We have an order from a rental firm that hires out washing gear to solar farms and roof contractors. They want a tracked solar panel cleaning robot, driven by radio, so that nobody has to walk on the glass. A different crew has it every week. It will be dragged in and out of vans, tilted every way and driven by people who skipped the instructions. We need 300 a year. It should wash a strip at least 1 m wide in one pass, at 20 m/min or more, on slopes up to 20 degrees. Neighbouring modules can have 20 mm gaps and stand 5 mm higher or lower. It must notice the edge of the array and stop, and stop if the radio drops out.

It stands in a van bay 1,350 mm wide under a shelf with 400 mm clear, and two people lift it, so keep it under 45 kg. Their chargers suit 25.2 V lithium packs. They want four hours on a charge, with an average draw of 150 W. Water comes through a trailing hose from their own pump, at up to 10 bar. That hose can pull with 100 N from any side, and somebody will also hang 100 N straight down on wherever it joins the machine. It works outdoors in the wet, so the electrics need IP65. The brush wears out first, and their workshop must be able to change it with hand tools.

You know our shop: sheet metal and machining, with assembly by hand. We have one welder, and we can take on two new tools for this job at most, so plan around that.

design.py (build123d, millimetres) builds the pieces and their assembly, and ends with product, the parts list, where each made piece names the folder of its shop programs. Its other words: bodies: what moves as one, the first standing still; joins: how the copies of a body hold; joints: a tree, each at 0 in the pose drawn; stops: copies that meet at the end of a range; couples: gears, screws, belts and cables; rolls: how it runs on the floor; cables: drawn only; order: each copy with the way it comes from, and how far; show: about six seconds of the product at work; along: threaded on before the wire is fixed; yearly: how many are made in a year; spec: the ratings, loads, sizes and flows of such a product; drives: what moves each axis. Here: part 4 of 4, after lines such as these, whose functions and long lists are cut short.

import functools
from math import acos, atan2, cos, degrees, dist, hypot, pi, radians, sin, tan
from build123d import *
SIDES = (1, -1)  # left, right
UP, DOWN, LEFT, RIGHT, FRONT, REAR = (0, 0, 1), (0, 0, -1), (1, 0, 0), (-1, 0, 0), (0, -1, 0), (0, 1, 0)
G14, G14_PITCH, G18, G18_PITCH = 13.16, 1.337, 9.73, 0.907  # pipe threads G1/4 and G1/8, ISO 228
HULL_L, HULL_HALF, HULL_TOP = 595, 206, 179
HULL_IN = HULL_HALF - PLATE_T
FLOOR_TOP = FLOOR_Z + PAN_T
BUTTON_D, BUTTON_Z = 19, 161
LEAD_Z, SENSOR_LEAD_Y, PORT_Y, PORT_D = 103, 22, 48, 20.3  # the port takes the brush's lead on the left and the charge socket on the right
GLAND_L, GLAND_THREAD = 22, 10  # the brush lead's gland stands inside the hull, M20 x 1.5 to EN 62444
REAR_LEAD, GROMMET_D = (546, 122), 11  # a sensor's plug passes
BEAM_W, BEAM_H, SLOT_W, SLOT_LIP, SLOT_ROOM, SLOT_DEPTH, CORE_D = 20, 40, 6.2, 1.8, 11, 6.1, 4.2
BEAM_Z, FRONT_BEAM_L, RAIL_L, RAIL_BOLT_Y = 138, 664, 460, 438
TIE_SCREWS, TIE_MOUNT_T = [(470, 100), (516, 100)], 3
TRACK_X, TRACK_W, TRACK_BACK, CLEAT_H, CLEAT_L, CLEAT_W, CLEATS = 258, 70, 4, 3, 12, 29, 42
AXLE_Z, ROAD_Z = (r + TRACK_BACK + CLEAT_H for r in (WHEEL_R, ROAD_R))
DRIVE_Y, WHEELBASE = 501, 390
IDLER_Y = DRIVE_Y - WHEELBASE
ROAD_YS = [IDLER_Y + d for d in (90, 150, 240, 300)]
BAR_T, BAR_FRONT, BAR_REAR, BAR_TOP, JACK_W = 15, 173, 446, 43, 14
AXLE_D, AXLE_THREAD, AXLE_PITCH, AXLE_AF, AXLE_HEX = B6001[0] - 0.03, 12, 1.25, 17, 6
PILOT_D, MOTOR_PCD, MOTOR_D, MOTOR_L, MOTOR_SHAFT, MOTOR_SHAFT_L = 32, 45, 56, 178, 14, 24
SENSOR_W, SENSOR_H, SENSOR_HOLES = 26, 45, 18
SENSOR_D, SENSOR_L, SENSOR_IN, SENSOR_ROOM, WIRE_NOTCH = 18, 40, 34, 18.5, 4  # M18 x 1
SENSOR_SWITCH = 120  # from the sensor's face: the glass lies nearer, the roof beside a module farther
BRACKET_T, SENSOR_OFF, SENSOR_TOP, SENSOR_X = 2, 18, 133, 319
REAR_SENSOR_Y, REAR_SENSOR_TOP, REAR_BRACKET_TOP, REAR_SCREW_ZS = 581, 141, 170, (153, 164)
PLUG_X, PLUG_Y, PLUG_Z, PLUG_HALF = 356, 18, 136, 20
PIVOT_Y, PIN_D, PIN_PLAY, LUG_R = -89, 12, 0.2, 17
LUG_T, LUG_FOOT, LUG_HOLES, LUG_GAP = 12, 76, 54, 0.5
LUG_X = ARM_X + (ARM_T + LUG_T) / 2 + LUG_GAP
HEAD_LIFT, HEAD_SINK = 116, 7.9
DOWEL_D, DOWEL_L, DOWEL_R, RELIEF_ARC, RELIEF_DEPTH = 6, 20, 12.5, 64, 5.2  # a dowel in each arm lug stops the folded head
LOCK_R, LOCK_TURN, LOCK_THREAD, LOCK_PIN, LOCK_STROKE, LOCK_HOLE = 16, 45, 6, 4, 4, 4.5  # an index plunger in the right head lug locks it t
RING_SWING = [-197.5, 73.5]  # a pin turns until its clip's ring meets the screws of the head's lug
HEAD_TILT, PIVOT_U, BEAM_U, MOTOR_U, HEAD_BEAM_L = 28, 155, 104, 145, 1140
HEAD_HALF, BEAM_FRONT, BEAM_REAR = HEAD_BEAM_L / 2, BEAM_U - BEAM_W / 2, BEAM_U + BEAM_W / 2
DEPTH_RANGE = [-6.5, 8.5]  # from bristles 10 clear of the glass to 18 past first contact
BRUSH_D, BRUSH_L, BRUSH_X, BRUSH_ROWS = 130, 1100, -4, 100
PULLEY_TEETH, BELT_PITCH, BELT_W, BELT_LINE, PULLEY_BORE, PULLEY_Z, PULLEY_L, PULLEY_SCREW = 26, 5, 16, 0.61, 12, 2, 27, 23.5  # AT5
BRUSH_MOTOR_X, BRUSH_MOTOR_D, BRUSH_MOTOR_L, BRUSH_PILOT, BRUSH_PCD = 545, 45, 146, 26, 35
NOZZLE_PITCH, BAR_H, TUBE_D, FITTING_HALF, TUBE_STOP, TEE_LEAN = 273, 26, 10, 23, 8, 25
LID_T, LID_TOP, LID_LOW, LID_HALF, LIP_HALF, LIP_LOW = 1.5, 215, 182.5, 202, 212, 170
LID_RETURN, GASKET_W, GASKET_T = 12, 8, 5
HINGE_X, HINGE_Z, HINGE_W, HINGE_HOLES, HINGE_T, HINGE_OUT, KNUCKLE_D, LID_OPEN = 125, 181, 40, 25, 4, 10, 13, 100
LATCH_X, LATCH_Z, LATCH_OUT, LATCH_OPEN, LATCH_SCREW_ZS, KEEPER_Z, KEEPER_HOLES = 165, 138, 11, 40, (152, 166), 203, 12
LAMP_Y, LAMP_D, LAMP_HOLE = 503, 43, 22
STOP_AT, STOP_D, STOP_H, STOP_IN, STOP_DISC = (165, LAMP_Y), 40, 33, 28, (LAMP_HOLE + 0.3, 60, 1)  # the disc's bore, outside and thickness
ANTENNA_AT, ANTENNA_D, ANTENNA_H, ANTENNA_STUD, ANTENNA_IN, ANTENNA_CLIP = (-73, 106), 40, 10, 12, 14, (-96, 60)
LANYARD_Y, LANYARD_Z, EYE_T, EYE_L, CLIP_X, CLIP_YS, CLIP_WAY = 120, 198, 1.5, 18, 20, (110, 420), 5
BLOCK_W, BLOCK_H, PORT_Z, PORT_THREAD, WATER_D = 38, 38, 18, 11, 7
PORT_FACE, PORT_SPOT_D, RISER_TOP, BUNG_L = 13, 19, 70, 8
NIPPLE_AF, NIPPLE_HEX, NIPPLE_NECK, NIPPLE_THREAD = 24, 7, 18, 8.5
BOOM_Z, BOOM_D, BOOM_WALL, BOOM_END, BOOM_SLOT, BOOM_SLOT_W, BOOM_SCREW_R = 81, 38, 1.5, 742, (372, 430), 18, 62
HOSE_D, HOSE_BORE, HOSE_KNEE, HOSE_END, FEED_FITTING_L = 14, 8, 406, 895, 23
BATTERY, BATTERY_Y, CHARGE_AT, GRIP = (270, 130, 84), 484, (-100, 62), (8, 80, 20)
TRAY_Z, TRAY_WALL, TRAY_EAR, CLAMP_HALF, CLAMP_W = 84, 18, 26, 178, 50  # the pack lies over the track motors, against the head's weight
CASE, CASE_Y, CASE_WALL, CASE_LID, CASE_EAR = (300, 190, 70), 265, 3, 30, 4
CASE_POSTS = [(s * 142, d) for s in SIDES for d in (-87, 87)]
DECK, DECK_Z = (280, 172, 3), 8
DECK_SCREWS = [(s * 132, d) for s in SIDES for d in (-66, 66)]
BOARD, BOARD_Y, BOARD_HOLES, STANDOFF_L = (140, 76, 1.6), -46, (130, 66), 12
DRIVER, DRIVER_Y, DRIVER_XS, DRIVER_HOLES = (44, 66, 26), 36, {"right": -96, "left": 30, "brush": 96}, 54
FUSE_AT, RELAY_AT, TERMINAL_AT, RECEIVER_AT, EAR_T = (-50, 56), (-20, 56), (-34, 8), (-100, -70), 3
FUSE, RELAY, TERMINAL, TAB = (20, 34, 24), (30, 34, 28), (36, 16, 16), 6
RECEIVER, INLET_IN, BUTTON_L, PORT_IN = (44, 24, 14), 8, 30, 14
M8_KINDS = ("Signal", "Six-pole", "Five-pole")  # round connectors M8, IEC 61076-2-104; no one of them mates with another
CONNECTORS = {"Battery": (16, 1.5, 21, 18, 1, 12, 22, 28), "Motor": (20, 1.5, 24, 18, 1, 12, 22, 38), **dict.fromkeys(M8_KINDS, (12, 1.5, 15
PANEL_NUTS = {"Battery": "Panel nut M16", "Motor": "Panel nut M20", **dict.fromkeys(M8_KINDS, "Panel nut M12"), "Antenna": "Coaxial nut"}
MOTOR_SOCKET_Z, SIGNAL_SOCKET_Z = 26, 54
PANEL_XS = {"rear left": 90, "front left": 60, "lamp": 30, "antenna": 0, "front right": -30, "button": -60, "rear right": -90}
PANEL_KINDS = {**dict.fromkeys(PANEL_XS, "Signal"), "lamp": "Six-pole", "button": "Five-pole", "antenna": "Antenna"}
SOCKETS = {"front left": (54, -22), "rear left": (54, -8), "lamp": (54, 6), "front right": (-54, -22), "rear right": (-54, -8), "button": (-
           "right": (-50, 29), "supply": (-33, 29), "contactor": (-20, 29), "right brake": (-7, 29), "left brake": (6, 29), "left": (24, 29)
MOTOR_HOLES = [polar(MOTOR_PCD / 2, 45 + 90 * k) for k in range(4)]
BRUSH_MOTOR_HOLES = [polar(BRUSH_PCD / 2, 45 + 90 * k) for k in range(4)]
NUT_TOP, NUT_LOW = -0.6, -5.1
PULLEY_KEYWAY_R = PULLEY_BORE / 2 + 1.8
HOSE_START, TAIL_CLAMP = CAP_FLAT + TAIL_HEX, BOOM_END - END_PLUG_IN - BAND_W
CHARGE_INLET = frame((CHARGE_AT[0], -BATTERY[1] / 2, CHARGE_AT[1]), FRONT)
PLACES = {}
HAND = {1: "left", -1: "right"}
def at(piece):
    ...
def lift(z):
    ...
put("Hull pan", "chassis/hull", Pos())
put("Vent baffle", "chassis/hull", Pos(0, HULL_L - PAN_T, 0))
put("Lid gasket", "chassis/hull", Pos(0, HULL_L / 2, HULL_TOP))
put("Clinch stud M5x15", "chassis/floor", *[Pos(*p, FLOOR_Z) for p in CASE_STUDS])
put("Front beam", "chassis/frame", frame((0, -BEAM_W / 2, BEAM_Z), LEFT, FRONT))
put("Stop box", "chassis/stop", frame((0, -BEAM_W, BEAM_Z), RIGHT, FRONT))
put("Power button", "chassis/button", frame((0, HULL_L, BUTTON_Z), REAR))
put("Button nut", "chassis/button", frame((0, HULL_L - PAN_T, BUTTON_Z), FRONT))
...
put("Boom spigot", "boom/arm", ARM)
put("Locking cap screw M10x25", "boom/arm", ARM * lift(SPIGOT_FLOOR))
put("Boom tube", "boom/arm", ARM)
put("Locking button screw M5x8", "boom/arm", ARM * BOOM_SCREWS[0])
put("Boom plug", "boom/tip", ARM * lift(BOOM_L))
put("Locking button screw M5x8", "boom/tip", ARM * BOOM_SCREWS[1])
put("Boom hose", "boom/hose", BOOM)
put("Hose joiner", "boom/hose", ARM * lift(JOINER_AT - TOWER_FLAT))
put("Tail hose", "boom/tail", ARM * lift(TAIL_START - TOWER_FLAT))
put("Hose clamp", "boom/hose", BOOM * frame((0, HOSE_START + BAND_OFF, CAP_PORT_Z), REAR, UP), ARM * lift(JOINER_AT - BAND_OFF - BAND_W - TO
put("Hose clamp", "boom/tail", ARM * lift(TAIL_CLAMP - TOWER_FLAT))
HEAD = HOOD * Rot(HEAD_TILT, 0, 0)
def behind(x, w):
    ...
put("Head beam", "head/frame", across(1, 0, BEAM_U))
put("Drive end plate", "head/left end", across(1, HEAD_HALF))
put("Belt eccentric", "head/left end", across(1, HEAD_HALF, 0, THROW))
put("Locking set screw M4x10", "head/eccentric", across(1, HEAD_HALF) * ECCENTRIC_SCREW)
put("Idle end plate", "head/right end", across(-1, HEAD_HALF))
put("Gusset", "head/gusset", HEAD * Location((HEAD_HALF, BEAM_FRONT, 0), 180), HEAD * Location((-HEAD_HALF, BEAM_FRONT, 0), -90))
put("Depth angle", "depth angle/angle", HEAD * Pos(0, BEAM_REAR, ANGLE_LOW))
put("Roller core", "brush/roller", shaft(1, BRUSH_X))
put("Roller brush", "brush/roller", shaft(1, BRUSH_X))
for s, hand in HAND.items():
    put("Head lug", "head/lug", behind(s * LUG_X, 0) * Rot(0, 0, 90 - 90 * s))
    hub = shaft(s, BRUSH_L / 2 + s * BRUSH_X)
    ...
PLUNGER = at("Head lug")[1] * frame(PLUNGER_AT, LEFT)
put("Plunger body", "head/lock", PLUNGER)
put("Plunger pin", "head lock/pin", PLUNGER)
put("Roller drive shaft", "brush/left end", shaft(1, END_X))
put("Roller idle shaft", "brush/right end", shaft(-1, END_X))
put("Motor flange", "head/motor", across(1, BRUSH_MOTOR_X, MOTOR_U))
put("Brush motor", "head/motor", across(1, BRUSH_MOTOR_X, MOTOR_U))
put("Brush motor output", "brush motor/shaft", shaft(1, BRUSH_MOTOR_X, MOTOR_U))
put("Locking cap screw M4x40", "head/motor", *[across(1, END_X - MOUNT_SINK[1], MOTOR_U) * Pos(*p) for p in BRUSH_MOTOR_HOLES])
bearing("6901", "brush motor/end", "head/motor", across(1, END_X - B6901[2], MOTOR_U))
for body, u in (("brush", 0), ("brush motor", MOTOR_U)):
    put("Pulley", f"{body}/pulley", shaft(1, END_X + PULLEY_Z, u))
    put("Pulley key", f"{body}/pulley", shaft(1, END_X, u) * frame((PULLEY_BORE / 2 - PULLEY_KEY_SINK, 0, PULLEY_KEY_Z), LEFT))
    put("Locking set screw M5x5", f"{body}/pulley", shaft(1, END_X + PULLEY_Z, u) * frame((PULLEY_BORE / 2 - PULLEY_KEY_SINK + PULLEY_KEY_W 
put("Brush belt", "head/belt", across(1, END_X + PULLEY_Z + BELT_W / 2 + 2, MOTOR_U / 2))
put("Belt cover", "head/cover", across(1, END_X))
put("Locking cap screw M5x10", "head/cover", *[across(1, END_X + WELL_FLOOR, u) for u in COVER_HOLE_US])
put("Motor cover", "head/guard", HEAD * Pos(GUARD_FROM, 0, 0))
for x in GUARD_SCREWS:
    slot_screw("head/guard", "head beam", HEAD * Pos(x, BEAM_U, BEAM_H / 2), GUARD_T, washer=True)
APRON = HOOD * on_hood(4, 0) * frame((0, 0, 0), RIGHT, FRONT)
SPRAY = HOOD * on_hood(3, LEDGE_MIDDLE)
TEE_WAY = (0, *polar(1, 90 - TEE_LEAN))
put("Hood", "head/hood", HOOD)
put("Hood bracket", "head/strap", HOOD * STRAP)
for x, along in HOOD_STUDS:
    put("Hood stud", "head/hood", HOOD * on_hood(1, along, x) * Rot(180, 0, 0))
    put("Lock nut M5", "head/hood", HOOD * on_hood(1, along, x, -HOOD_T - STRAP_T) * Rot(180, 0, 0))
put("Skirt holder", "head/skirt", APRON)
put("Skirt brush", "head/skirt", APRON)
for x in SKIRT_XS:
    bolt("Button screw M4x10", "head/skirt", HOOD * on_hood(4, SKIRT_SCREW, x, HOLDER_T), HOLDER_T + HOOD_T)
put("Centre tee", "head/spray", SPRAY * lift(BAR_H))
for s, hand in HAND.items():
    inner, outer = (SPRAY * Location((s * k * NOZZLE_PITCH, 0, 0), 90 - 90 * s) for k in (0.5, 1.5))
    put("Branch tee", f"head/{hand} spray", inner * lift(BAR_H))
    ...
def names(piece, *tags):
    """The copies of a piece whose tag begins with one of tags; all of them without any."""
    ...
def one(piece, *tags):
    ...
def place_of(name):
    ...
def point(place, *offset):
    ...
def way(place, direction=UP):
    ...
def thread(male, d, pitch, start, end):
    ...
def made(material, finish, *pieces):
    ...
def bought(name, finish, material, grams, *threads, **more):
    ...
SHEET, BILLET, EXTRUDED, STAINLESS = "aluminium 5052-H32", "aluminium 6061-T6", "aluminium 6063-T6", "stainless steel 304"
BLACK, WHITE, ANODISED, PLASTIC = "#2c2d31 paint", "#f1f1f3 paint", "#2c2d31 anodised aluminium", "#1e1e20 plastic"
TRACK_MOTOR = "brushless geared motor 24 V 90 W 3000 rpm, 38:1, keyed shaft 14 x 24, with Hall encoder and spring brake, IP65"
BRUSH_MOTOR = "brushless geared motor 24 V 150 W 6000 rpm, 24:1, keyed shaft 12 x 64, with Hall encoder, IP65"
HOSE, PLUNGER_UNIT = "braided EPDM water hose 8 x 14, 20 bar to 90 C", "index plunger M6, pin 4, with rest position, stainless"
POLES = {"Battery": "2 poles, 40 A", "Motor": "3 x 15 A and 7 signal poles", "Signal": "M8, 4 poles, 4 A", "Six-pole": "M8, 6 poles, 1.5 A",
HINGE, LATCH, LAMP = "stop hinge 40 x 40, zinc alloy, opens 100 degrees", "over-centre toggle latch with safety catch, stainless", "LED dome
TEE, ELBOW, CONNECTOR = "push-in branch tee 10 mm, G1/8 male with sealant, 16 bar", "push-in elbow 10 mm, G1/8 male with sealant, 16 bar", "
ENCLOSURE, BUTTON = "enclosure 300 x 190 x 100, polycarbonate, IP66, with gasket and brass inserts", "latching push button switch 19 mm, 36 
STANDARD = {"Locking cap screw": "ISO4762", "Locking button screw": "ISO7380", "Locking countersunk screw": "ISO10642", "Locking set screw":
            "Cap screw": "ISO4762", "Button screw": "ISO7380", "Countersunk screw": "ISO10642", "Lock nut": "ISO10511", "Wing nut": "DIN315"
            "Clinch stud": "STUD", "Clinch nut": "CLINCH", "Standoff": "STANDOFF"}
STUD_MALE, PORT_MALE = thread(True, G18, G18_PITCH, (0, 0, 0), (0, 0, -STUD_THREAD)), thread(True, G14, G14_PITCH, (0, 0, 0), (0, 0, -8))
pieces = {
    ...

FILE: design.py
    **made("acetal (POM)", "#2c2d31 plastic", "Boom plug"),
    **made("phenolic laminate", "#4a3423 plastic", "Friction ring"),
    **made("FR4", "green", "Controller board"),
    "Track": bought("track belt T10 x 1060 x 70, 10 mm pitch, with centre guide and bonded cleats", "#3a3a3c rubber", "rubber EPDM", 620),
    "Track motor": bought(TRACK_MOTOR, "black paint", "steel", 1900, *[thread(False, 5, 0.8, (*p, 0), (*p, -12)) for p in MOTOR_HOLES]),
    "Track motor output": bought(TRACK_MOTOR, "steel", "steel", 55),
    "Brush motor": bought(BRUSH_MOTOR, "aluminium", "steel", 1150, *[thread(False, 4, 0.7, (*p, 0), (*p, -12)) for p in BRUSH_MOTOR_HOLES]),
    "Brush motor output": bought(BRUSH_MOTOR, "steel", "steel", 78),
    "Pulley": bought("timing pulley AT5, 26 teeth, bore 12, keyway 4", "aluminium", "aluminium", 70, thread(False, 5, 0.8, (13, 0, PULLEY_SCREW), (PULLEY_KEYWAY_R, 0, PULLEY_SCREW))),
    "Brush belt": bought("timing belt 16 AT5 420, polyurethane with steel cords", "#d8d4c8 rubber", "TPU", 23),
    "Roller brush": bought("nylon roller brush 130 x 1100, tufted on a sleeve of bore 40", "#d9d9d9 plastic", "PA6", 2100),
    "Skirt brush": bought("nylon strip brush 5 x 7 back, 30 trim, 1140 long", "#e6e6e6 plastic", "PA6", 190),
    "Handle": bought("bow handle, 128 centres", "#e8932c plastic", "PA6-GF30", 70),
    "Cable tie mount": bought("screw-on cable tie mount, hole 5.5", PLASTIC, "PA6", 1),
    "Cable clip": bought("self-adhesive cable clip, cable 4", PLASTIC, "PA6", 1),
    "Lanyard eye": bought("swaged eye 5.3 for 2 mm wire rope, stainless", "stainless steel", STAINLESS, 2),
    "Hood stud": {"bought": "STUD M5x15", "finish": WHITE},  # pressed in before the hood is coated
    "Beam cap": bought("end cap for profile 20 x 40", PLASTIC, "PA6", 3),
    "Lid gasket": bought("self-adhesive EPDM foam tape 8 x 5", "black foam", "foam", 12),
    "Hinge lower leaf": bought(HINGE, BLACK, "zinc", 24),
    "Hinge upper leaf": bought(HINGE, BLACK, "zinc", 20),
    "Latch base": bought(LATCH, "stainless steel", STAINLESS, 20),
    "Latch lever": bought(LATCH, "stainless steel", STAINLESS, 20),
    "Latch keeper": bought("keeper for toggle latch, stainless", "stainless steel", STAINLESS, 8),
    "Centre tee": bought("push-in union tee 10 mm, 16 bar", PLASTIC, "PBT-GF30", 16),
    "Branch tee": bought(TEE, PLASTIC, "PBT-GF30", 12),
    "Branch tee stud": bought(TEE, "nickel", "brass", 13, STUD_MALE),
    "Spray elbow": bought(ELBOW, PLASTIC, "PBT-GF30", 8),
    "Spray elbow stud": bought(ELBOW, "nickel", "brass", 13, STUD_MALE),
    "Nozzle": bought("wide flat fan nozzle 145 degrees, 1.9 L/min at 3 bar, G1/8 female", "stainless steel", STAINLESS, 14, thread(False, G18, G18_PITCH, (0, 0, 0), (0, 0, -9))),
    "Inner spray tube": bought("black polyamide 12 tube 10 x 7, 120 long, 24 bar at 20 C and 14 at 60 C", PLASTIC, "PA12", 5),
    "Outer spray tube": bought("black polyamide 12 tube 10 x 7, 257 long, 24 bar at 20 C and 14 at 60 C", PLASTIC, "PA12", 11),
    "Feed fitting": bought("push-in fitting 10 mm, G1/4 male, with seal", "nickel", "brass", 28, PORT_MALE),
    "Hose fitting": bought("hose tail 8 mm, G1/4 male, with seal", "brass", "brass", 22, PORT_MALE),
    "Boom hose": bought(HOSE + ", with two formed bends", "#e8932c rubber", "rubber EPDM", 95),
    "Tail hose": bought(HOSE, "#e8932c rubber", "rubber EPDM", 25),
    "Hose joiner": bought("barbed hose joiner 8 mm", "brass", "brass", 12),
    "Hose clamp": bought("stepless ear clamp 14, blackened stainless", "blackened steel", STAINLESS, 3),
    "Swivel seal": {"bought": "ORING 11x2", "material": "rubber EPDM"},
    "Spindle plug": bought("socket pipe plug DIN 906 R1/8, with sealant, stainless", "stainless steel", STAINLESS, 4, thread(True, G18, G18_PITCH, (0, 0, 0), (0, 0, -BUNG_L))),
    "Wave spring": bought("nested wave spring 52 x 42, free height 5.8, 430 N at 3.3, stainless", "stainless steel", "stainless spring steel 301", 9),
    "Plunger body": bought(PLUNGER_UNIT, "stainless steel", STAINLESS, 4, thread(True, LOCK_THREAD, 1, (0, 0, 0), (0, 0, -LUG_T))),
    "Plunger pin": bought(PLUNGER_UNIT, PLASTIC, STAINLESS, 4),
    "Stop dowel": {"bought": f"ISO2338 {DOWEL_D}x{DOWEL_L}", "finish": "stainless steel"},
    "Battery": bought("lithium-ion battery 25.2 V 26 Ah, 40 A, sealed to IP65, with its own fuse, protection board, thermistor and charge inlet", "#2456a6 plastic", "ABS", 4500,
                      thread(True, *CONNECTORS["Battery"][3:5], point(CHARGE_INLET, 0, 0, 4), point(CHARGE_INLET, 0, 0, CONNECTORS["Battery"][5]))),
    "Battery pad": bought("self-adhesive EPDM foam pad 40 x 50 x 6", "black foam", "foam", 2),
    **{f"{kind} socket": bought(f"keyed panel socket, {POLES[kind]}, IP67", PLASTIC, "PA6", mount // 2, thread(True, mount, pitch, (0, 0, 0), (0, 0, -INLET_IN)), thread(True, nose, lead, (0, 0, 4), (0, 0, reach)))
       for kind, (mount, pitch, _, nose, lead, reach, _, _) in CONNECTORS.items()},
    **{f"{name} plug": bought(f"keyed plug with screw ring, {poles}, IP67", PLASTIC, "PA6", ring // 2, thread(False, nose, lead, (0, 0, 5), (0, 0, reach)))
       for name, poles in {**POLES, "Charge": "3 poles, 10 A"}.items() for _, _, _, nose, lead, reach, ring, _ in [CONNECTORS.get(name, CONNECTORS["Battery"])]},
    "Charge socket": bought("keyed panel socket with screw cap, 3 poles, 10 A, IP67", PLASTIC, "PA6", 12, thread(True, 20, 1.5, (0, 0, 0), (0, 0, -PORT_IN))),
    "Antenna": bought("flat puck antenna 2.4 GHz, for a panel, with coaxial lead, IP67", "#f1f1f3 plastic", "ABS", 14, thread(True, ANTENNA_STUD, 1.5, (0, 0, 0), (0, 0, -ANTENNA_IN))),
    "Electronics box": bought(ENCLOSURE, "light grey plastic", "PC", 480, *[thread(False, 4, 0.7, (*p, DECK_Z), (*p, DECK_Z - 6.5)) for p in DECK_SCREWS], *[thread(False, 4, 0.7, (*p, CASE[2]), (*p, CASE[2] - 10)) for p in CASE_POSTS]),
    "Box cover": bought("cover for " + ENCLOSURE, "light grey plastic", "PC", 290),
    "Motor driver": bought("brushless motor driver 18 to 36 V 8 A, 20 A peak, reversing, with Hall input, current limit and alarm output", "black anodised aluminium", "aluminium", 130),
    "Main fuse": bought("blade fuse 30 A in a screw-down holder", PLASTIC, "PA6", 25),
    "Contactor": bought("power relay, coil 18 to 32 V, 40 A, normally open", PLASTIC, "PA6", 45),
    "Terminal block": bought("distribution terminal block, 2 poles, 40 A", PLASTIC, "PA6", 35),
    "Radio receiver": bought("radio receiver 2.4 GHz, 5 V, serial output, with failsafe and a connector for an outside antenna", PLASTIC, "ABS", 15),
    "Ultrasonic sensor": bought(f"ultrasonic proximity switch M18 x 1, 40 long, 30 to 300 mm, switch point taught to {SENSOR_SWITCH} mm, 10 to 30 V, NPN normally open, IP67", PLASTIC, "PBT-GF30", 25,
                                thread(True, SENSOR_D, 1, (0, 0, SENSOR_L - SENSOR_IN), (0, 0, -SENSOR_IN))),
    "Sensor nut": bought("panel nut M18 x 1", PLASTIC, "PA6", 1, thread(False, SENSOR_D, 1, (0, 0, 0), (0, 0, 4))),
    "Lamp base": bought(LAMP, PLASTIC, "PC", 25, thread(True, LAMP_HOLE, 1.5, (0, 0, 0), (0, 0, -14))),
    "Lamp dome": bought(LAMP, "#ececec plastic", "PC", 15),
    "Lamp nut": bought("panel nut M22 x 1.5", PLASTIC, "PA6", 2, thread(False, LAMP_HOLE, 1.5, (0, 0, 0), (0, 0, 4))),
    "Stop disc": bought("yellow disc 60 for a 22 mm stop button", "#f2c200 plastic", "ABS", 3),
    "Stop button": bought("emergency stop button 22 mm, red, latching, twist to release, opening contact 36 V 3 A, 28 deep, IP65", "#c62820 plastic", "PA6", 45, thread(True, LAMP_HOLE, 1.5, (0, 0, 0), (0, 0, -14))),
    "Power button": bought(BUTTON, "stainless steel", STAINLESS, 25, thread(True, BUTTON_D, 1, (0, 0, 0), (0, 0, -14))),
    "Button nut": bought("panel nut M19 x 1", "nickel", "brass", 4, thread(False, BUTTON_D, 1, (0, 0, 0), (0, 0, 3))),
    "Brush socket": bought(CONNECTOR, PLASTIC, "PA6", 14),
    "Brush plug": bought(CONNECTOR, PLASTIC, "PA6", 16),
    **{f"Panel nut M{d}": bought(f"panel nut M{d} x 1.5", PLASTIC, "PA6", 1, thread(False, d, 1.5, (0, 0, 0), (0, 0, 5))) for d in (12, 16, 20)},
    "Coaxial nut": bought("panel nut 1/4-36 for SMA", "brass", "brass", 0.5, thread(False, *CONNECTORS["Antenna"][:2], (0, 0, 0), (0, 0, 2.5))),
    "Grommet": bought("slit cable grommet, hole 11, cable 3", "black rubber", "rubber EPDM", 1),
    "Cable gland": bought("cable gland M20 x 1.5 with strain relief, for cable 5 to 9, IP68", PLASTIC, "PA6", 9, thread(True, 20, 1.5, (0, 0, 0), (0, 0, -GLAND_THREAD))),  # on the lead before its plugs
    "Gland nut": bought("split panel nut M20 x 1.5", PLASTIC, "PA6", 1, thread(False, 20, 1.5, (0, 0, 0), (0, 0, 5))),  # it closes round the lead behind the socket; drawn closed
    **{f"Bearing {size} {ring}": {"bought": f"BEARING {size}", "finish": "stainless steel"} for size in ("6001", "6902", "6901", "6804") for ring in ("inner", "outer")},  # stainless, sealed on both sides; the 6902 with C3 clearance, for two tight rings
    "Shaft seal": bought("radial shaft seal 18 x 28 x 6", "black rubber", "rubber NBR", 4),
    "Circlip 20": bought("external circlip DIN 471 20, stainless", "stainless steel", "stainless spring steel 301", 1, flexible=True),
    "Key": bought("parallel key DIN 6885 A 5 x 5 x 20", "stainless steel", STAINLESS, 4),
    "Pulley key": bought("parallel key DIN 6885 A 4 x 4 x 16", "stainless steel", STAINLESS, 2),
    "Spring pin": bought("spring pin ISO 8752 5 x 50, stainless", "stainless steel", "stainless spring steel 301", 5),  # slit and 5.4 across when free, drawn closed
    "Ring clip": bought("spring clip with pull ring, for a 12 mm pin", "stainless steel", "stainless spring steel 301", 2, flexible=True),
    "Slot nut": bought("slot nut M5 with spring ball, for a 6 mm slot, stainless", "stainless steel", STAINLESS, 2.3, thread(False, 5, 0.8, (0, 0, NUT_TOP), (0, 0, NUT_LOW))),
    "Large washer M5": bought("washer ISO 7093 5.3 x 15 x 1.2, stainless", "stainless steel", STAINLESS, 1.5),
    "Axle washer": bought("washer 6.4 x 16 x 1.5, stainless", "stainless steel", STAINLESS, 2),
    "Hub washer": bought("washer 6.4 x 20 x 3, stainless", "stainless steel", STAINLESS, 6.5),
    **{piece: {"bought": f"{STANDARD[kind]} {size}", "finish": "stainless steel"} for piece in PLACES for kind, _, size in [piece.rpartition(" ")] if kind in STANDARD},
}
pieces["Stub axle"]["threads"] = [thread(True, AXLE_THREAD, AXLE_PITCH, (0, 0, -2), (0, 0, 0.5 - BAR_T))]  # set with thread lock
pieces["Wheel bar"]["threads"] = [thread(False, AXLE_THREAD, AXLE_PITCH, (y, ROAD_Z, 0), (y, ROAD_Z, BAR_T)) for y in ROAD_YS]
pieces["Idler slide"]["threads"] = [thread(False, AXLE_THREAD, AXLE_PITCH, (IDLER_Y, AXLE_Z, 0), (IDLER_Y, AXLE_Z, BAR_T))]
pieces["Boom spindle"]["threads"] = [thread(False, G14, G14_PITCH, (0, -PORT_FACE, PORT_Z), (0, PORT_THREAD - PORT_FACE, PORT_Z))]
pieces["Feed nipple"]["threads"] = [thread(True, G14, G14_PITCH, (0, 0, -2), (0, 0, -NIPPLE_THREAD))]

FREE_WHEELS = {f"{hand} {wheel}": (s, y, z) for s, hand in HAND.items() for wheel, y, z in [("idler", IDLER_Y, AXLE_Z), *((f"road wheel {k}", y, ROAD_Z) for k, y in enumerate(ROAD_YS, 1))]}
bodies = {"chassis": []}
for piece, spots in PLACES.items():
    for k, (tag, _) in enumerate(spots, 1):
        bodies.setdefault(tag.split("/")[0], []).append(f"{piece}-{k}")


def wheel_of(body):
    return one("Drive wheel" if "drive" in body else "Idler wheel" if "idler" in body else "Road wheel", body)


def joined(how, piece, other, *tags):
    """Each copy of piece with the first copy of other under the same tags."""
    return [[name, one(other, *tags), how] for name in names(piece, *tags)]


joins = [
    *joined("weld", "Side plate", "Hull pan"), *joined("weld", "Vent baffle", "Hull pan"),  # TIG
    *joined("press", "Clinch stud M5x15", "Hull pan", "chassis/floor", "chassis/hull"), *joined("press", "Clinch stud M5x15", "Battery tray", "chassis/tray"),
    *joined("press", "Clinch nut M4", "Hull pan", "chassis/hinge", "chassis/hull"), *joined("press", "Hood stud", "Hood"),
    *joined("press", "Clinch nut M4", "Mounting plate", "chassis/deck"), *joined("glue", "Backing channel", "Lid"),
    *joined("glue", "Cable clip", "Backing channel", "lid/lamp", "lid/lid"), *joined("glue", "Cable clip", "Lid", "lid/antenna", "lid/lid"),
    *joined("press", "Standoff M3x12", "Mounting plate"), *joined("press", "Beam cap", "Front beam", "chassis/frame"), *joined("press", "Boom spindle", "Water block"),
    *joined("glue", "Lid gasket", "Hull pan"), *joined("glue", "Battery pad", "Battery clamp"), *joined("glue", "Radio receiver", "Mounting plate"),  # all three by adhesive tape
    *joined("crimp", "Skirt brush", "Skirt holder"), *joined("press", "Spring pin", "Roller core"), *joined("glue", "Roller hub", "Roller core"),  # epoxy, cured between centres
    *joined("press", "Boom hose", "Hose fitting"), *joined("press", "Boom hose", "Hose joiner"), *joined("press", "Tail hose", "Hose joiner"),
    *joined("crimp", "Hose clamp", "Boom hose", "boom/hose"), *joined("crimp", "Hose clamp", "Tail hose", "boom/tail"),
    *joined("press", "Pulley key", "Roller drive shaft", "brush/"), *joined("press", "Pulley key", "Brush motor output", "brush motor"),
    *[[a, b, "press"] for piece, other in (("Spring pin", "Roller hub"), ("Stop dowel", "Arm lug")) for a, b in zip(names(piece), names(other))],
    *[[a, b, "clamp"] for a, b in zip(names("Ring clip"), names("Head pin"))],
    *joined("press", "Bearing 6804 outer", "Boom housing"), *joined("press", "Bearing 6901 outer", "Drive end plate"),
    *joined("press", "Bearing 6902 outer", "Belt eccentric", "head/left"), *joined("press", "Bearing 6902 outer", "Idle end plate", "head/right"),
    *joined("press", "Bearing 6902 inner", "Roller drive shaft", "brush/left"),
    *joined("glue", "Bearing 6901 inner", "Brush motor output"),  # retaining compound of medium strength, with activator, as the gearbox bears no pressing
]
for hand in HAND.values():
    joins += joined("press", "Bearing 6902 outer", "Drive housing", f"chassis/{hand} drive") + joined("press", "Shaft seal", "Drive housing", f"chassis/{hand} drive")
    joins += joined("press", "Bearing 6902 inner", "Drive shaft", f"{hand} drive") + joined("press", "Key", "Drive shaft", f"{hand} drive")
    joins += joined("press", "Beam cap", "Side rail", f"chassis/{hand} rail")
    inner, outer, tee, elbow = (one(piece, f"head/{hand} spray") for piece in ("Inner spray tube", "Outer spray tube", "Branch tee", "Spray elbow"))
    joins += [[inner, "Centre tee-1", "press"], [inner, tee, "press"], [outer, tee, "press"], [outer, elbow, "press"]]  # pushed into toothed collets
    joins += [[one(f"{piece} stud", f"head/{hand} spray"), name, "press"] for piece, name in (("Branch tee", tee), ("Spray elbow", elbow))]  # as sold, each swivels on its stud
for body in FREE_WHEELS:
    joins += [[name, wheel_of(body), "press"] for name in names("Bearing 6001 outer", body)]


def hinge(name, on, at, axis=LEFT, **more):
    return {"name": name, "type": "hinge", "on": on, "moves": name, "at": list(at), "axis": list(axis), **more}


# The idler slides and the belt's eccentric are settings too; once clamped they are listed with the bodies that carry them
joints = [
    *[hinge(f"{hand} drive", "chassis", (s * TRACK_X, DRIVE_Y, AXLE_Z)) for s, hand in HAND.items()],
    *[hinge(body, "chassis", (s * TRACK_X, y, z)) for body, (s, y, z) in FREE_WHEELS.items()],
    # The head sinks until the bristles bend on the glass, and floats over module frames. It folds back onto the dowels, and the plunger locks it there, or down with room to float.
    hinge("head", "chassis", (0, PIVOT_Y, BEAM_Z), RIGHT, range=[-HEAD_SINK, HEAD_LIFT], after={"depth angle": DEPTH_RANGE[1]}, holds_by="load"),
    {"name": "head lock", "type": "slide", "on": "head", "moves": "head lock", "at": point(PLUNGER), "axis": way(PLUNGER, DOWN), "range": [0, LOCK_STROKE], "after": {"head": HEAD_LIFT},
     "holds_by": ["Plunger body-1", "Plunger pin-1"]},
    {"name": "depth angle", "type": "slide", "on": "head", "moves": "depth angle", "at": point(behind(0, 0)), "axis": way(HEAD), "range": DEPTH_RANGE, "after": {"head": 6}, "holds_by": [one("Washer M5", "head/depth"), "Depth angle-1"]},
    *[hinge(f"{hand} pin", "head", (s * LUG_X, PIVOT_Y, BEAM_Z), range=RING_SWING, holds_by="load") for s, hand in HAND.items()],  # free in both lugs: the floating head drags them round
    hinge("brush", "head", point(HEAD)),
    hinge("brush motor", "head", point(HEAD, BRUSH_MOTOR_X, MOTOR_U, 0)),
    *[hinge(f"{hand} latch", "chassis", (s * LATCH_X, HULL_L + LATCH_OUT, LATCH_Z), RIGHT, range=[0, LATCH_OPEN], holds_by=[one("Latch base", f"chassis/{hand}"), one("Latch lever", hand)]) for s, hand in HAND.items()],
    # The lid stays open past centre, on its hinges' stops and two lanyards; the boom's friction brake keeps the boom up meanwhile
    hinge("lid", "chassis", (0, -HINGE_OUT, HINGE_Z), range=[0, LID_OPEN], after={f"{hand} latch": LATCH_OPEN for hand in HAND.values()}, holds_by="hand"),
    hinge("boom", "lid", point(FOOT), UP, holds_by=["Friction ring-1", "Boom housing-1"]),
]
couples = [{"follows": body, "drive": f"{hand} drive", "between": [wheel_of(body), wheel_of(f"{hand} drive")], "belt": one("Track", f"chassis/{hand}")} for body in FREE_WHEELS for hand in body.split()[:1]]
couples.append({"follows": "brush motor", "drive": "brush", "between": [one("Pulley", "brush motor"), one("Pulley", "brush/")], "belt": "Brush belt-1"})

# Tracks: 90 W at 3000 rpm is 0.29 N m; 38:1 at 80% gives 8.7 N m and 79 rpm, which is 22 m/min. Both pull 390 N; slope, hose and brush take 265.
# Brush: 150 W at 6000 rpm is 0.24 N m; 24:1 at 85% and the belt give 4.7 N m and 250 rpm. The belt pulls 230 N, and 480 at the driver's limit; its teeth bear 610.
drives = [{"joint": f"{hand} drive", "by": [one("Track motor", f"chassis/{hand}"), one("Track motor output", hand)], "rated": 8.7, "peak": 14, "speed": 472, "brake": True} for hand in HAND.values()]
drives.append({"joint": "brush", "by": ["Brush motor-1", "Brush motor output-1"], "rated": 4.7, "peak": 10, "speed": 1500, "brake": False})


def on(*spots, body="chassis"):
    """Points of a cable, each (x, y, z, direction)."""
    return [[body, [round(v, 2) for v in spot[:3]], list(spot[3])] for spot in spots]


def in_box(*spots):
    return on(*[(x, CASE_Y + y, FLOOR_TOP + z, direction) for x, y, z, direction in spots])


def cable(d, finish, *runs):
    return {"d": d, "finish": f"{finish} rubber", "through": [spot for run in runs for spot in run]}


def socket(name, direction=UP):
    x, y = SOCKETS[name]
    return x, BOARD_Y + y, BOARD_Z + BOARD[2], direction


def top_of(spot, size, dx=0, dy=0):
    return spot[0] + dx, spot[1] + dy, DECK_TOP + size[2]


def jumper(d, finish, start, end):
    """A lead that arches between two terminals in the box."""
    span = dist(start[:2], end[:2])
    over = ((start[0] + end[0]) / 2, (start[1] + end[1]) / 2, max(start[2], end[2]) + min(span / 2, 36), ((end[0] - start[0]) / span, (end[1] - start[1]) / span, 0))
    return cable(d, finish, in_box((*start[:3], UP), over, (*end[:3], DOWN)))


def to_panel(name):
    """The inner end of a signal socket in the box's front."""
    return PANEL_XS[name], INLET_IN - CASE[1] / 2, SIGNAL_SOCKET_Z, FRONT


def from_panel(name):
    return in_box((PANEL_XS[name], -CASE[1] / 2 - CONNECTORS[PANEL_KINDS[name]][-1], SIGNAL_SOCKET_Z, FRONT))


def from_driver(name):
    return in_box((DRIVER_XS[name], CASE[1] / 2 + CONNECTORS["Motor"][-1], MOTOR_SOCKET_Z, REAR))


def through_clip(name):
    return on(*[(*point(place_of(name), 0, d, CLIP_WAY), REAR) for d in (10, -10)], body="lid")


# Supply rails; the 7S pack gives 25.2 V nominal and 29.4 V when full
#   30 A: battery with its own fuse, keyed plug, 2 x 4 mm2 to the main fuse, contactor and terminal block, 2 x 2.5 mm2 to each of the three drivers.
#   1 A: from the main fuse to the board, through the rear button and the lid's stop button in series; it feeds the contactor's coil, both brakes, the lamp and the four edge sensors, so either button cuts the drives and sets the brakes.
#   5 V, 0.2 A: the board's converter; processor and receiver.
#   Charging, 29.4 V, 4 A: from the capped socket in the right side, 2 x 1.5 mm2 and the thermistor's wire to the pack's own inlet.
# Each motor has its own driver and one cable (three phases, Hall signals and, on the tracks, the brake pair, which the board pulses to 24 V).
# Each driver takes speed, direction and enable from the board and returns its alarm; each sensor, the lamp with the stop button, the power button and the receiver has a socket of its own on the board.
# The box is wired and tested on the bench: every lead outside it ends in a keyed plug.
# Only leads of one pin-out share a plug, on the box and on the board: on the box the sensors have 4 poles, the lamp and the stop button together 6, and the power button 5.
WALL_WAY = HULL_IN - 12
cables = [
    *[cable(4, colour, on((FUSE_AT[0] + s * 3, BATTERY_Y - BATTERY[1] / 2, TRAY_Z + 46, FRONT), (FUSE_AT[0] + s * 3, BATTERY_Y - BATTERY[1] / 2 - 15.5, TRAY_Z + 18, DOWN)),
            in_box((FUSE_AT[0] + s * 3, CASE[1] / 2 + CONNECTORS["Battery"][-1], SIGNAL_SOCKET_Z, FRONT))) for s, colour in ((-1, "red"), (1, "black"))],
    cable(5, "black", on((PORT_IN - HULL_HALF, PORT_Y, LEAD_Z, LEFT), (-168, PORT_Y + 26, 108, (0, 1, 0.2)), (-168, 200, 134, REAR), (-140, 320, 146, (0.6, 1, 0)),
          (*point(PACK * CHARGE_INLET, 0, 0, CONNECTORS["Battery"][-1]), REAR))),
    cable(4, "red", in_box((FUSE_AT[0] - 3, CASE[1] / 2 - INLET_IN, SIGNAL_SOCKET_Z, FRONT), (*top_of(FUSE_AT, FUSE, -3, 12), DOWN))),
    cable(4, "black", in_box((FUSE_AT[0] + 3, CASE[1] / 2 - INLET_IN, SIGNAL_SOCKET_Z, FRONT), (TERMINAL_AT[0] - 4, DRIVER_Y, 66, FRONT), (*top_of(TERMINAL_AT, TERMINAL, -4), DOWN))),
    *[cable(7, "black", in_box((x, DRIVER_Y + DRIVER[1] / 2, MOTOR_SOCKET_Z, REAR), (x, CASE[1] / 2 - INLET_IN, MOTOR_SOCKET_Z, REAR))) for x in DRIVER_XS.values()],
    *[cable(3, "black", in_box(socket(name), to_panel(name))) for name in PANEL_XS if name in SOCKETS],
    cable(3, "black", in_box((*top_of(RECEIVER_AT, RECEIVER, -16), UP), (-85, -52, 76, LEFT), (-20, -54, 70, (1, -0.3, -0.3)), to_panel("antenna"))),

    # The leads of antenna and lamp lie in loops that pay out as the lid opens
    cable(3, "black", from_panel("antenna"), on((-50, 70, 72, (-0.6, -1, 0.1)), (-112, 36, 112, (-0.5, -0.3, 1)), (-116, 26, 176, (0.4, 0, 1))), through_clip("Cable clip-3"),
          on((ANTENNA_AT[0] - 10, ANTENNA_AT[1] - 10, LID_TOP - 30, (1, 1, 0)), (*ANTENNA_AT, LID_TOP - ANTENNA_IN, UP), body="lid")),
    cable(3, "black", from_panel("lamp"), on((50, 70, 72, (0.6, -1, 0.1)), (92, 32, 112, UP), (58, 32, 162, (-1, 0.1, 0.6))), through_clip("Cable clip-1"), through_clip("Cable clip-2"),
          on((0, LAMP_Y - 14, LID_TOP - 30, REAR), (0, LAMP_Y, LID_TOP - 14, UP), body="lid")),
    # The stop button's two wires come with the lamp's lead and run on from there, under the channel's edge
    cable(3, "black", on((7, LAMP_Y, LID_TOP - 14, DOWN), (28, LAMP_Y, 183, LEFT), (66, LAMP_Y, 182, LEFT), (112, LAMP_Y, 189, LEFT), (*point(place_of("Stop button-1"), 0, 0, -STOP_IN), UP), body="lid")),
    jumper(4, "red", top_of(FUSE_AT, FUSE, -4, 0), top_of(RELAY_AT, RELAY, 6, 10)),
    jumper(3, "black", top_of(TERMINAL_AT, TERMINAL, -8, -4), (SOCKETS["supply"][0] + 2, *socket("supply")[1:])),
    jumper(4, "red", top_of(RELAY_AT, RELAY, 6, -6), top_of(TERMINAL_AT, TERMINAL, 4)),
    jumper(3, "red", top_of(FUSE_AT, FUSE, -4, -10), (SOCKETS["supply"][0] - 2, *socket("supply")[1:])),
    jumper(3, "black", top_of(RELAY_AT, RELAY, -6, -10), socket("contactor")),
    jumper(3, "black", top_of(RECEIVER_AT, RECEIVER, 14), socket("receiver")),
    *[jumper(4, colour, top_of(TERMINAL_AT, TERMINAL, dx, dy), top_of((DRIVER_XS[name], DRIVER_Y), DRIVER, 0, 2 * dy - 8)) for name, dx in (("right", -13), ("left", 9), ("brush", 14)) for colour, dy in (("red", -3), ("black", 4))],
    *[jumper(3, "grey", socket(name), top_of((x, DRIVER_Y), DRIVER, -10, -22)) for name, x in DRIVER_XS.items()],
    *[jumper(3, "black", socket(f"{hand} brake"), top_of((DRIVER_XS[hand], DRIVER_Y), DRIVER, 10, 20)) for hand in HAND.values()],
    cable(7, "black", from_driver("brush"), on((135, 436, 48, LEFT), (174, 398, 54, (0, -1, 0.1)), (174, 220, 84, (0, -1, 0.15)), (HULL_IN - GLAND_L - 28, PORT_Y + 28, LEAD_Z, FRONT), (HULL_IN - GLAND_L, PORT_Y, LEAD_Z, LEFT),
          (HULL_HALF + 30, PORT_Y, LEAD_Z, LEFT),
          (PLUG_X - 26, PLUG_Y + PLUG_HALF + 26, PLUG_Z - 4, (1, 0, 0.2)), (PLUG_X, PLUG_Y + PLUG_HALF, PLUG_Z, FRONT))),
    cable(7, "black", on((PLUG_X, PLUG_Y - PLUG_HALF, PLUG_Z, FRONT), (PLUG_X, PLUG_Y - 70, PLUG_Z, FRONT)), on((*point(HEAD, BRUSH_MOTOR_X - BRUSH_MOTOR_L, MOTOR_U, 0), LEFT), body="head")),
    cable(3, "black", from_panel("button"), on((-105, 104, 80, RIGHT), (5 - WALL_WAY, 170, 100, (0, 1, 0.2)), (5 - WALL_WAY, 330, 116, REAR), (5 - WALL_WAY, 500, 118, REAR), (-150, 557, 146, (1, 0.1, 0.3)),
          (-12, 554, BUTTON_Z, LEFT), (0, HULL_L - BUTTON_L, BUTTON_Z, REAR))),
    # The feed tube from the boom's foot to the spray bar is no cable but the spray bar's polyamide tube, pushed into both fittings
    cable(TUBE_D, "black", on((*point(place_of("Feed fitting-1"), 0, 0, FEED_FITTING_L), FRONT), body="lid"), on((0, -190, LID_TOP + PORT_Z, FRONT), (0, -250, 204, (0, -0.7, -0.72)),
          (*point(SPRAY * lift(BAR_H), *[FITTING_HALF * v for v in TEE_WAY]), way(SPRAY, [-v for v in TEE_WAY])), body="head")),
]
for s, hand in HAND.items():
    front_y, rear_x, out = -BEAM_W - SENSOR_OFF, s * (HULL_HALF + SENSOR_OFF), (s, 0, 0)
    front_z, rear_z, sensor_end = SENSOR_TOP - WIRE_NOTCH / 2, REAR_SENSOR_TOP - WIRE_NOTCH / 2, SENSOR_IN - SENSOR_H
    lid_eye, hull_eye = (place_of(one("Lanyard eye", f"{body}/{hand}")) for body in ("lid", "chassis"))
    cables += [
        # Coated wire rope, 495 between its eyes: it comes taut at the hinges' stops and takes a push on the open lid
        cable(2, "grey", on((*point(lid_eye, EYE_L, 0, 2.2), way(lid_eye, LEFT)), body="lid"), on((s * 74, 66, 150, DOWN), (s * 104, 100, 124, (s * 0.5, 1, 0)), (s * 90, 240, 124, REAR), (s * 170, 340, 132, (s * 0.5, 1, 0.3)),
              (*point(hull_eye, EYE_L, 0, 2.2), way(hull_eye, RIGHT)))),
        cable(7, "black", from_driver(hand), on((s * (HULL_IN - MOTOR_L + 15), DRIVE_Y - MOTOR_D / 2, AXLE_Z, REAR))),
        cable(3, "black", from_panel(f"front {hand}"), on((s * 110, 66, 88, (s, -0.8, 0.2)), (s * WALL_WAY, SENSOR_LEAD_Y, LEAD_Z, out), (s * (HULL_HALF + 40), SENSOR_LEAD_Y, LEAD_Z, out),
              (s * (SENSOR_X - 36), -BEAM_W, LEAD_Z + 3, FRONT), (s * (SENSOR_X - 34), front_y, front_z - 12, (s * 0.2, 0, 1)), (s * (SENSOR_X - 20), front_y, front_z, out), (s * (SENSOR_X - 9), front_y, front_z, out),
              (s * SENSOR_X, front_y, SENSOR_TOP + sensor_end, DOWN))),
        cable(3, "black", from_panel(f"rear {hand}"), on((s * 115, 116, 76, out), (s * WALL_WAY, 180, 92, (0, 1, 0.2)), (s * WALL_WAY, 330, 112, REAR), (s * WALL_WAY, TIE_SCREWS[1][0], 112, REAR),
              (s * (WALL_WAY - 1), REAR_LEAD[0] - 11, REAR_LEAD[1] - 2, (0, 1, 0.3)), (s * (HULL_IN - 2), *REAR_LEAD, out), (s * (HULL_HALF + 4), *REAR_LEAD, out),
              (rear_x - s * 2, REAR_LEAD[0] + 5, rear_z - 8, (s * 0.3, 0.6, 1)), (rear_x, REAR_SENSOR_Y - 16, rear_z, REAR), (rear_x, REAR_SENSOR_Y - 9, rear_z, REAR), (rear_x, REAR_SENSOR_Y, REAR_SENSOR_TOP + sensor_end, DOWN))),
    ]


def come(copies, direction, travel=60, **more):
    return [{"put": list(copies), "from": list(direction), "travel": travel, **more}]


def axial(piece, *tags, sign=1, travel=40):
    """Steps that bring copies on along their own z axis, or against it."""
    sets = {}
    for name in names(piece, *tags):
        sets.setdefault(tuple(way(place_of(name), (0, 0, sign))), []).append(name)
    return [step for direction, copies in sets.items() for step in come(copies, direction, travel)]


def fasten(tag):
    """The washers, screws and nuts of one use."""
    kinds = ("Washer M5", "Large washer", "Wave washer", "Axle washer", "Hub washer", "Cap screw", "Button screw", "Countersunk screw", "Locking", "Lock nut", "Wing nut")
    return [step for kind in kinds for piece in PLACES if piece.startswith(kind) and any(t == tag for t, _ in PLACES[piece])
            for step in axial(piece, tag, travel=8 + (int(piece.rpartition("x")[2]) if "screw" in piece else 10))]


def slide_nuts(tag, direction, end):
    """Slot nuts go in from the beam's end, the farthest first."""
    along = {name: place_of(name).position.dot(Vector(direction)) for name in names("Slot nut", tag)}
    return [step for name in sorted(along, key=along.get) for step in come([name], direction, round(end - along[name] + 10))]


def group(name, steps, direction, travel=60, path=None):
    return [{"group": name, "steps": steps}, {"put": [f"@{name}"], "path": path} if path else come([f"@{name}"], direction, travel)[0]]


def first(*copies):
    return [{"put": list(copies)}]


def plug_in(piece):
    """Plugs come down into the hull, and then onto their sockets."""
    return [{"put": names(piece), "path": [way(at(piece)[0], (0, 0, 12)), [0, 0, 160]]}]


def rings(size, k, inner, outer):
    return [names(f"Bearing {size} inner", inner)[k], names(f"Bearing {size} outer", outer)[k]]


order = first("Hull pan-1") + axial("Clinch stud M5x15", "chassis/floor", sign=-1) + axial("Clinch nut M4", "chassis/hinge") + come(["Vent baffle-1"], FRONT) + come(["Side plate-1"], LEFT) + come(["Side plate-2"], RIGHT)
order += axial("Grommet") + axial("Cable gland") + axial("Gland nut", travel=15) + axial("Charge socket") + axial("Panel nut M20", "chassis/port", travel=15) + axial("Power button") + axial("Button nut")
for s, hand in HAND.items():
    order += group(f"{hand} rail", first(one("Side rail", f"chassis/{hand}")) + slide_nuts(f"chassis/{hand} rail", REAR, RAIL_L) + axial("Beam cap", f"chassis/{hand} rail"), (s, 0, 0))
order += fasten("chassis/rail") + axial("Lanyard eye", "chassis") + fasten("chassis/rail end") + axial("Handle") + fasten("chassis/handle")
order += group("front beam", first("Front beam-1") + slide_nuts("chassis/front beam", LEFT, FRONT_BEAM_L / 2) + axial("Beam cap", "chassis/frame"), FRONT)
order += fasten("chassis/frame") + fasten("chassis/wall")
order += come(["Stop box-1"], FRONT) + fasten("chassis/stop") + axial("Arm lug") + fasten("chassis/arm") + axial("Stop dowel", travel=20)
for s, hand in HAND.items():
    for end, direction in (("front", FRONT), ("rear", (s, 0, 0))):
        tag = f"chassis/{end} {hand} sensor"
        order += group(f"{end} {hand} sensor", first(one("Sensor housing", tag)) + axial("Ultrasonic sensor", tag) + axial("Sensor nut", tag) + axial(f"{end.capitalize()} sensor bracket", tag) + fasten(tag), direction)
    order += come([one("Wheel bar", f"chassis/{hand}"), one("Idler slide", f"chassis/{hand}")], (s, 0, 0))
    order += fasten(f"chassis/{hand} sensor bolt")[:1] + [{"put": names("Lock nut M5", f"chassis/{hand} sensor bolt"), "path": [[-s * 14, 0, 0], [0, -30, 0], [0, 0, 60]]}]
order += fasten("chassis/sensor mount") + fasten("chassis/bar") + axial("Stub axle")
for body, (s, _, _) in FREE_WHEELS.items():
    fixed, inward, out = f"chassis/{body}", (-s, 0, 0), (s, 0, 0)
    order += group(body, first(wheel_of(body)) + come(rings("6001", 0, fixed, body), inward) + come(names("Axle spacer", fixed), out, 70) + come(rings("6001", 1, fixed, body), out), out, 90) + fasten(fixed)
for s, hand in HAND.items():
    fixed, turning, inward, out = f"chassis/{hand} drive", f"{hand} drive/shaft", (-s, 0, 0), (s, 0, 0)
    order += group(f"{hand} hub", first(one("Drive housing", fixed)) + come(rings("6902", 0, turning, fixed), inward) + axial("Drive spacer", turning) + come(rings("6902", 1, turning, fixed), out)
                   + axial("Drive shaft", turning, sign=-1, travel=100) + axial("Shaft seal", fixed) + axial("Seal sleeve", turning) + axial("Key", turning), out)
    order += [{"put": [one("Track motor", fixed), one("Track motor output", turning)], "path": [[-s * 30, 0, 0], [0, 0, 180]]}] + fasten(fixed) + axial("Drive wheel", turning, travel=90) + fasten(turning)
order += group("tray", first("Battery tray-1") + axial("Clinch stud M5x15", "chassis/tray", sign=-1), UP, path=[[0, -135, 0], [0, 0, 120]]) + axial("Cable tie mount", travel=10) + fasten("chassis/tie")
# Each endless track goes on from the side with its idler's slide set back; the jack screw tensions it, and the slide's screws, which lie clear ahead of the box, are then drawn tight
order += [{"put": [track], "in_place": "wound"} for track in names("Track")]
order += [{"put": [jack], "path": [[0, 30, 0], [0, 0, 20], [s * 100, 0, 0]]} for s, jack in zip(SIDES, names("Locking set screw M5x25"))]
deck = first("Mounting plate-1") + axial("Standoff M3x12", sign=-1) + axial("Clinch nut M4", "chassis/deck") + come([*names("Motor driver"), "Main fuse-1", "Contactor-1", "Terminal block-1", "Radio receiver-1"], UP) + fasten("chassis/units")
deck += axial("Controller board") + fasten("chassis/board")
box = first("Electronics box-1") + group("deck", deck, UP, 90) + fasten("chassis/deck")
box += [step for kind in CONNECTORS for step in axial(f"{kind} socket")] + [step for nut in dict.fromkeys(PANEL_NUTS.values()) for step in axial(nut, "chassis/box", travel=8)]
order += group("box", box, UP, 180) + fasten("chassis/box") + come(["Box cover-1"], UP, 120) + fasten("chassis/cover")
order += [step for kind in (*M8_KINDS, "Antenna", "Motor") for step in plug_in(f"{kind} plug")] + come(["Battery-1"], UP, 180) + plug_in("Charge plug") + plug_in("Battery plug")
order += group("battery clamp", first("Battery clamp-1") + come(names("Battery pad"), DOWN, 110), UP, 180) + fasten("chassis/battery") + come(["Lid gasket-1"], UP)
for hand in HAND.values():
    order += come([one("Latch base", f"chassis/{hand}"), one("Latch lever", hand)], REAR)
order += fasten("chassis/latch")
swivel = first("Boom housing-1") + come(rings("6804", 0, "lid", "boom"), DOWN) + come(rings("6804", 1, "lid", "boom"), UP) + axial("Boom spigot") + axial("Locking cap screw M10x25", travel=80)
foot = first("Water block-1") + axial("Boom spindle", sign=-1, travel=130) + axial("Spindle plug") + axial("Feed nipple") + axial("Feed fitting") + axial("Boom foot", travel=130) + fasten("lid/block")
foot += axial("Wave spring", travel=80) + axial("Friction ring", travel=80) + group("swivel", swivel, UP, 80) + axial("Circlip 20") + axial("Swivel seal")
foot += axial("Swivel cap") + fasten("boom/cap") + axial("Hose fitting")
lid = first("Lid-1") + [{"put": ["Backing channel-1"], "path": [[0, 0, -1], [0, LID_RETURN, 0], [0, 0, -50]]}] + axial("Cable clip") + axial("Lanyard eye", "lid") + fasten("lid/lanyard")
lid += come(["Lamp base-1", "Lamp dome-1"], UP) + axial("Stop disc") + axial("Stop button") + axial("Lamp nut") + axial("Antenna") + axial("Panel nut M12", "lid") + come(names("Latch keeper"), REAR) + fasten("lid/keeper")
for hand in HAND.values():
    lid += come([one("Hinge upper leaf", f"lid/{hand}"), one("Hinge lower leaf", f"chassis/{hand}")], FRONT)
lid += fasten("lid/hinge") + group("boom foot", foot, UP) + fasten("lid/foot")
order += group("lid", lid, UP, path=[[0, -12, 0], [0, 0, 80]]) + fasten("chassis/hinge")
# The hose is fed in through the slot, and drawn out at the tube's end to take the joiner and its clamp
front_clamp, rear_clamp, tail_clamp = names("Hose clamp")
tail = first("Tail hose-1") + axial("Hose joiner", sign=-1) + come([tail_clamp], way(ARM), HOSE_END - TAIL_CLAMP + 10)
boom = first("Boom tube-1") + [{"put": ["Boom hose-1"], "in_place": "threaded"}] + come([front_clamp], way(ARM, DOWN), 30) + come([rear_clamp], way(ARM), 80) + group("tail", tail, way(ARM), 80)
order += group("boom", boom, way(ARM), 80) + axial("Locking button screw M5x8", "boom/arm", travel=15)
order += axial("Boom plug", travel=HOSE_END - TAIL_CLAMP) + fasten("boom/tip")

U_WAY, W_WAY = way(HEAD, REAR), way(HEAD)
roller = first("Roller core-1") + axial("Roller brush", travel=BRUSH_L + 10) + axial("Roller hub") + axial("Spring pin", travel=100)
spray = first("Centre tee-1")
for s, hand in HAND.items():
    for set_ in (["Inner spray tube"], ["Branch tee", "Branch tee stud"], ["Outer spray tube"], ["Spray elbow", "Spray elbow stud"]):
        spray += come([one(piece, f"head/{hand} spray") for piece in set_], (s, 0, 0))
hood = first("Hood-1") + axial("Hood stud", sign=-1) + group("skirt", first("Skirt holder-1") + come(["Skirt brush-1"], way(APRON, LEFT)), way(APRON, LEFT)) + fasten("head/skirt")
hood += group("spray bar", spray, way(SPRAY)) + axial("Nozzle", sign=-1, travel=15) + axial("Hood bracket", sign=-1) + fasten("head/hood")
head = first("Head beam-1") + slide_nuts("head/head beam", LEFT, HEAD_HALF) + axial("Head lug") + fasten("head/lug") + come(["Plunger body-1", "Plunger pin-1"], way(PLUNGER), 20) + come(["Depth angle-1"], U_WAY) + fasten("head/depth")
head += come(names("Gusset"), way(HEAD, FRONT)) + fasten("head/gusset")
motor = come(rings("6901", 0, "brush motor", "head/motor"), LEFT) + come(["Motor flange-1"], RIGHT) + come(["Brush motor-1", "Brush motor output-1"], RIGHT, 80) + fasten("head/motor")
eccentric = group("eccentric", first("Belt eccentric-1") + come(rings("6902", 0, "brush/left", "head/left"), LEFT) + axial("Roller drive shaft", travel=60), LEFT)
head += group("drive end", first("Drive end plate-1") + motor, LEFT, 200)
head += group("idle end", first("Idle end plate-1") + come(rings("6902", 0, "brush/right", "head/right"), RIGHT), RIGHT) + fasten("head/left end") + fasten("head/right end") + fasten("head/gusset end")
head += group("roller", roller, way(HEAD, FRONT), 140) + eccentric + fasten("head/eccentric") + axial("Roller idle shaft", travel=60) + fasten("brush/cross")
# The endless belt is laid round both pulleys, which go on together with the eccentric turned slack
head += axial("Pulley key", travel=10) + group("belt", first(*names("Pulley")) + [{"put": ["Brush belt-1"], "in_place": "wound"}], LEFT) + fasten("brush/pulley") + fasten("brush motor/pulley")
head += axial("Belt cover") + axial("Locking cap screw M5x10", "head/cover", travel=50)
head += come(["Motor cover-1"], W_WAY) + fasten("head/guard") + group("hood", hood, way(HEAD, (0, 0, 1)), 160) + fasten("head/strap")
order += group("head", head, FRONT, 120) + axial("Head pin", sign=-1, travel=50) + axial("Washer M12", travel=20) + axial("Ring clip") + come(["Brush socket-1", "Brush plug-1"], LEFT)

product = {
    "name": "Tracked solar panel cleaning robot",
    "yearly": 300,
    "pieces": pieces,
    "bodies": bodies,
    "joins": joins,
    "joints": joints,
    "stops": [{"joint": "head", "at": -HEAD_SINK, "between": ["Depth angle-1", "Stop box-1"]}, {"joint": "head", "at": HEAD_LIFT, "between": ["Head lug-1", "Stop dowel-1"]},
              {"joint": "lid", "at": LID_OPEN, "between": ["Hinge upper leaf-1", "Hinge lower leaf-1"]}],
    "couples": couples,
    "drives": drives,
    "rolls": {"along": list(FRONT), "wheels": [[f"{hand} drive", wheel_of(f"{hand} drive")] for hand in HAND.values()]},
    "cables": cables,
    "order": order,
    "show": [{"move": {"brush": 720}, "seconds": 0.8, "steady": True},
             {"move": {"roll": 500, "brush": 3600, "boom": -40}, "seconds": 2, "steady": True},
             {"move": {"roll": 700, "brush": 5040, "head": 12, "boom": 35}, "seconds": 1, "steady": True},
             {"move": {"roll": 1000, "brush": 7200, "head": 0, "boom": 0}, "seconds": 1.4, "steady": True},
             {"move": {"roll": 800, "brush": 6120}, "seconds": 0.8, "steady": True}],
    # IP65 is the grade of battery, box, motors, sensors and plugs; the hull round them is vented and drained
    "spec": {"size": [1200, None, 350], "grams": 37000, "volts": 25.2, "watts": 150, "run_hours": 4, "ip": 65, "use": "outdoor, wet",
             "loads": [{"on": "Boom tube-1", "newtons": 100, "way": way(BOOM, REAR)}, {"on": "Boom tube-1", "newtons": 100, "way": list(DOWN), "at": point(BOOM, 0, BOOM_END - 10, BOOM_Z + BOOM_D / 2)},
                       {"on": "Handle-1", "newtons": 250, "way": list(UP)}],
             "flows": [{"of": "water", "bar": 10, "in": point(BOOM, 0, HOSE_END - 3, BOOM_Z), "out": point(place_of("Feed fitting-1"), 0, 0, FEED_FITTING_L - 3), "bore": 5}]},
}
